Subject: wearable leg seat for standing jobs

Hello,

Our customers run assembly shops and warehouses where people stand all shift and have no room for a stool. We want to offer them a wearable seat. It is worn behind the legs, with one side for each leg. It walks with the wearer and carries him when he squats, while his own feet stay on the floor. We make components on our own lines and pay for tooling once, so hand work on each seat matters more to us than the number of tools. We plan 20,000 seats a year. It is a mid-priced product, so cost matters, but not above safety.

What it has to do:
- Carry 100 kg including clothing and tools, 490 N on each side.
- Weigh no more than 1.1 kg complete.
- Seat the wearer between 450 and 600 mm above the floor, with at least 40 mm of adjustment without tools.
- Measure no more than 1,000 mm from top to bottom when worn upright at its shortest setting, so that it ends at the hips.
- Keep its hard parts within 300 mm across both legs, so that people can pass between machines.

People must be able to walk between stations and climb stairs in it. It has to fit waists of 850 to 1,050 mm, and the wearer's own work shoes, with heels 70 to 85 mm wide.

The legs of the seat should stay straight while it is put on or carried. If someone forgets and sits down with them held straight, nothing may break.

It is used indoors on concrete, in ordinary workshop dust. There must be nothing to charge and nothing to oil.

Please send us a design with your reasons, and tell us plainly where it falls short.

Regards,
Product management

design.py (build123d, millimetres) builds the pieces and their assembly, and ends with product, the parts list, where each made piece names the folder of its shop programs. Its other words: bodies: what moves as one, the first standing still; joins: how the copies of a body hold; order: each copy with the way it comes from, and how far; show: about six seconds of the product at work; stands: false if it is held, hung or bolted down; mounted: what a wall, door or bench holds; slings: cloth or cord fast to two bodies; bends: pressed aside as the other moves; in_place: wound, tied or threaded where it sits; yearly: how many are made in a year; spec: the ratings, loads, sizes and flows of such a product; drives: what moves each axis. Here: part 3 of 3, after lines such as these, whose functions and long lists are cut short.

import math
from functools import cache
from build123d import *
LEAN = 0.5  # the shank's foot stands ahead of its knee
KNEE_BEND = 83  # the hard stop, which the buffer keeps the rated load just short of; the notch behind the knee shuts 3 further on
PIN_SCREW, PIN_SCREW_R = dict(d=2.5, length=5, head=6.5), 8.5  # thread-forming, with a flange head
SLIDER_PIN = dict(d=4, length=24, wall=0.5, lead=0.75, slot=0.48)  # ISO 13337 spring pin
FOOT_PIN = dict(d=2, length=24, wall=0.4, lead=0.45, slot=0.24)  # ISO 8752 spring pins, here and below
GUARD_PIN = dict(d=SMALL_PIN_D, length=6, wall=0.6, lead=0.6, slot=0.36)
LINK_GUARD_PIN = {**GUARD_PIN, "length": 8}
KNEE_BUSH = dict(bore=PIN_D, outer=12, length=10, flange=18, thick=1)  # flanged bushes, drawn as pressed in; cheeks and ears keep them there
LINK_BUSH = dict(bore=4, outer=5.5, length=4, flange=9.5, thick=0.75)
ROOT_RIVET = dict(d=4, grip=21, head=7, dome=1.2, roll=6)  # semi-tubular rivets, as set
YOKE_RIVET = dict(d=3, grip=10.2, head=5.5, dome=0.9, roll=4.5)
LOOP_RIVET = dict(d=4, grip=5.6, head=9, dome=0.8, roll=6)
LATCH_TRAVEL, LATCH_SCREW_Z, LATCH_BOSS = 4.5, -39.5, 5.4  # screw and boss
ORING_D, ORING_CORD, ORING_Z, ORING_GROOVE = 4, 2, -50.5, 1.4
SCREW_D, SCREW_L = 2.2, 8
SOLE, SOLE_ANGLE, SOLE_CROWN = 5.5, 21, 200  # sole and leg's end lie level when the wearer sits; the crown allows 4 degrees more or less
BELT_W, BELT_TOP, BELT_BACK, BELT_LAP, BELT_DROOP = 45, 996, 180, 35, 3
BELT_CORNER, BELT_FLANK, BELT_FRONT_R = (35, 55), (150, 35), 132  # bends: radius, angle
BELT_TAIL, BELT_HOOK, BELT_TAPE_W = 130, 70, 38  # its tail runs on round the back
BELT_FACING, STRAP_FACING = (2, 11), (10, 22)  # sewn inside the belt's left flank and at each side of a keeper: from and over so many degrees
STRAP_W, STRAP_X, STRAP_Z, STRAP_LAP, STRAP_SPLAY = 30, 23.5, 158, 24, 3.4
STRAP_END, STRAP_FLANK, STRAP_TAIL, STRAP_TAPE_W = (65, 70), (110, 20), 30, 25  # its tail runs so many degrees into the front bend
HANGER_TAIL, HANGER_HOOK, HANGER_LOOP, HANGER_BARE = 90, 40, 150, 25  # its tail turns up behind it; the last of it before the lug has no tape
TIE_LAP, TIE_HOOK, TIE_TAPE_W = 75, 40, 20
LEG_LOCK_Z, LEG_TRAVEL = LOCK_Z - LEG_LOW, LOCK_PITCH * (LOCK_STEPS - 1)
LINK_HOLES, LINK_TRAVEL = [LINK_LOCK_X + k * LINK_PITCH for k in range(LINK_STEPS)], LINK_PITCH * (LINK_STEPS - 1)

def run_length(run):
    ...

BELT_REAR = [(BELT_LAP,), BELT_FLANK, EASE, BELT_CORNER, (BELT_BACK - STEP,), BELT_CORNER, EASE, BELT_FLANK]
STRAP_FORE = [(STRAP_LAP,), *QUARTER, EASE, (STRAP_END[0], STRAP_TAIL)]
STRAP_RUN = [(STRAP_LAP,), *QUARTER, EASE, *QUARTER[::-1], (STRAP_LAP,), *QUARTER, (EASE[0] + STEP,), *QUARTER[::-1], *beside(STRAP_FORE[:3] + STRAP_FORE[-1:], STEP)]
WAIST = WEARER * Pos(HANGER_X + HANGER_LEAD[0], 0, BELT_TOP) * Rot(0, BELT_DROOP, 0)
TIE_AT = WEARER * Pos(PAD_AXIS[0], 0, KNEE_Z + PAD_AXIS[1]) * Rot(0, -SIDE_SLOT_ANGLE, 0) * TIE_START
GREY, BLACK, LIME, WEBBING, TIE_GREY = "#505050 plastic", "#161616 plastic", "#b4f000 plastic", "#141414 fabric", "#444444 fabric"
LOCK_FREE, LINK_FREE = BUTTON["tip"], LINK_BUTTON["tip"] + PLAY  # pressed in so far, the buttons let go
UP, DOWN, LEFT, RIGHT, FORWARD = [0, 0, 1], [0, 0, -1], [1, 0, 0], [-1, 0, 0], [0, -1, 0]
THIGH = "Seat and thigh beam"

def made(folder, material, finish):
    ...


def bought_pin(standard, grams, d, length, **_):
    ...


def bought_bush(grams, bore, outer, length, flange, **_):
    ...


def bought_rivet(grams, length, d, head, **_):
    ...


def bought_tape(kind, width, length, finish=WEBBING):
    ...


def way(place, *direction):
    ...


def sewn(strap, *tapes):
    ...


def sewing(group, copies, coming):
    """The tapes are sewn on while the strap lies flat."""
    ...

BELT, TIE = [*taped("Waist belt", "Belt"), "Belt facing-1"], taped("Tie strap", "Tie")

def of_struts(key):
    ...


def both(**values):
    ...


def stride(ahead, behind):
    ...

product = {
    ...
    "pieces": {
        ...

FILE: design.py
        "Thigh strap": made("thigh_strap", "fabric", WEBBING),
        "Seat and thigh beam": made("thigh", "PA6-GF30", GREY),
        "Beam cover": made("beam_cover", "PA6-GF30", GREY),
        "Support": made("support", "PA6-GF30", LIME),
        "Slider": made("slider", "PBT-GF30", BLACK),
        "Shank": made("shank", "PA6-GF30", GREY),
        "Hinge pin": made("hinge_pin", "bolt steel 23MnB4", "zinc steel"),
        "Buffer": made("buffer", "TPU", "black rubber"),
        "Latch slide": made("latch_slide", "acetal (POM)", GREY),
        "Latch bolt": made("latch_bolt", "PA6-GF30", BLACK),
        "Lower leg": made("lower_leg", "PA6-GF30", BLACK),
        "Lock button": made("lock_button", "PA6-GF30", LIME),
        "Lock spring": made("lock_spring", "stainless steel 304", "stainless steel"),
        "Foot": made("foot", "rubber NR", "#505050 rubber"),
        "Right link tube": made("right_link_tube", "PA6-GF30", GREY),
        "Left link tube": made("left_link_tube", "PA6-GF30", GREY),
        "Link bar": made("link_bar", "PA6-GF30", GREY),
        "Link button": made("link_button", "acetal (POM)", GREY),
        "Link spring": made("link_spring", "stainless steel 304", "stainless steel"),
        "Heel yoke": made("heel_yoke", "PA6", GREY),
        "Shoe loop": made("shoe_loop", "TPE", "#141414 rubber"),
        "Knee bush": bought_bush(0.7, **KNEE_BUSH),
        "Link bush": bought_bush(0.1, **LINK_BUSH),
        "Pin screw": {"bought": "thread-forming screw for plastics {d} x {length}, flange head {head}".format(**PIN_SCREW), "material": "zinc steel", "finish": "blackened steel", "grams": 0.4,
                      "threads": [{"male": True, "d": PIN_SCREW["d"], "pitch": -1.12, "from": [0, 0, 0], "to": [0, 0, -PIN_SCREW["length"]]}]},
        "Slider pin": bought_pin(13337, 1, **SLIDER_PIN),
        "Leg guard pin": bought_pin(8752, 0.2, **GUARD_PIN),
        "Link guard pin": bought_pin(8752, 0.3, **LINK_GUARD_PIN),
        "Foot pin": bought_pin(8752, 0.4, **FOOT_PIN),
        "Link pin": bought_rivet(2.4, 24, **ROOT_RIVET),
        "Yoke pin": bought_rivet(0.7, 12, **YOKE_RIVET),
        "Loop rivet": bought_rivet(0.9, 8, **LOOP_RIVET),
        "Latch screw": {"bought": f"TAPPING {SCREW_D}x{SCREW_L}"},
        "Friction ring": {"bought": f"ORING {ORING_D}x{ORING_CORD}"},
        "Belt hook tape": bought_tape("hook", BELT_TAPE_W, BELT_HOOK),
        "Belt loop tape": bought_tape("loop", BELT_TAPE_W, run_length(BELT_REAR)),
        "Belt facing": bought_tape("twill", BELT_W, run_length([(BELT_FLANK[0], BELT_FACING[1])])),
        "Strap facing": bought_tape("twill", STRAP_W, run_length([(STRAP_END[0], STRAP_FACING[1])])),

        "Strap hook tape": bought_tape("hook", STRAP_TAPE_W, run_length(STRAP_RUN[-3:])),
        "Strap loop tape": bought_tape("loop", STRAP_TAPE_W, run_length(STRAP_FORE)),
        "Hanger hook tape": bought_tape("hook", STRAP_TAPE_W, HANGER_HOOK),
        "Hanger loop tape": bought_tape("loop", STRAP_TAPE_W, HANGER_LOOP),
        "Tie hook tape": bought_tape("hook", TIE_TAPE_W, TIE_HOOK, TIE_GREY),
        "Tie loop tape": bought_tape("loop", TIE_TAPE_W, TIE_LAP, TIE_GREY),
    },
    "bodies": {"belt": BELT, **dict(of_struts("bodies"))},
    "joins": [*sewn(*BELT), *sewn(*TIE), *of_struts("joins")],
    **{key: of_struts(key) for key in ("joints", "loops", "stops", "springs")},
    "bends": [*of_struts("bends"), ["Tie loop tape-1", f"{THIGH}-2"]],  # the tape is as limp as the tie that it is sewn on, and goes with it in a stride
    "slings": [["Tie strap-1", "right thigh", "left thigh"]],
    "drives": [],
    # The harness comes ready sewn; its tails are threaded through the mouldings and closed by hand
    "order": [*of_struts("order"), sewing("belt", BELT, way(WAIST, *UP)), sewing("tie", TIE, way(TIE_AT, 0, 1, 0)),
              {"group": "harness", "steps": [{"put": ["@belt"]}, {"put": ["@right hanger"], "from": FORWARD, "travel": 20}, {"put": ["@left hanger"], "from": FORWARD, "travel": 20}]},
              {"put": ["@right strut"]}, {"put": ["@left strut"], "from": LEFT, "travel": 60}, {"put": ["@tie"], "in_place": "threaded"}, {"put": ["@harness"], "in_place": "threaded"}],
    "show": [
        {"move": stride("right", "left"), "seconds": 0.8},
        {"move": stride("left", "right"), "seconds": 0.8},
        {"move": both(hip=0, knee=0, height_button=LOCK_FREE, link_button=LINK_FREE), "seconds": 0.7},
        {"move": both(height=LEG_TRAVEL, link_length=LINK_TRAVEL), "seconds": 0.8},
        {"move": both(height_button=0, link_button=0), "seconds": 0.2},
        {"move": both(hip=KNEE_BEND - LEAN - SOLE_ANGLE, knee=KNEE_BEND, link_root=57, yoke=-36), "seconds": 1.8},
        {"move": both(hip=0, knee=0, link_root=25, yoke=-27), "seconds": 1},
        {"move": both(latch=LATCH_TRAVEL), "seconds": 0.3},
    ],
    "stands": False,
    "mounted": ["Waist belt-1"],  # the wearer's waist holds it
    "spec": {"grams": 1100, "size": [None, None, 1000], "loads": of_struts("loads")},
}
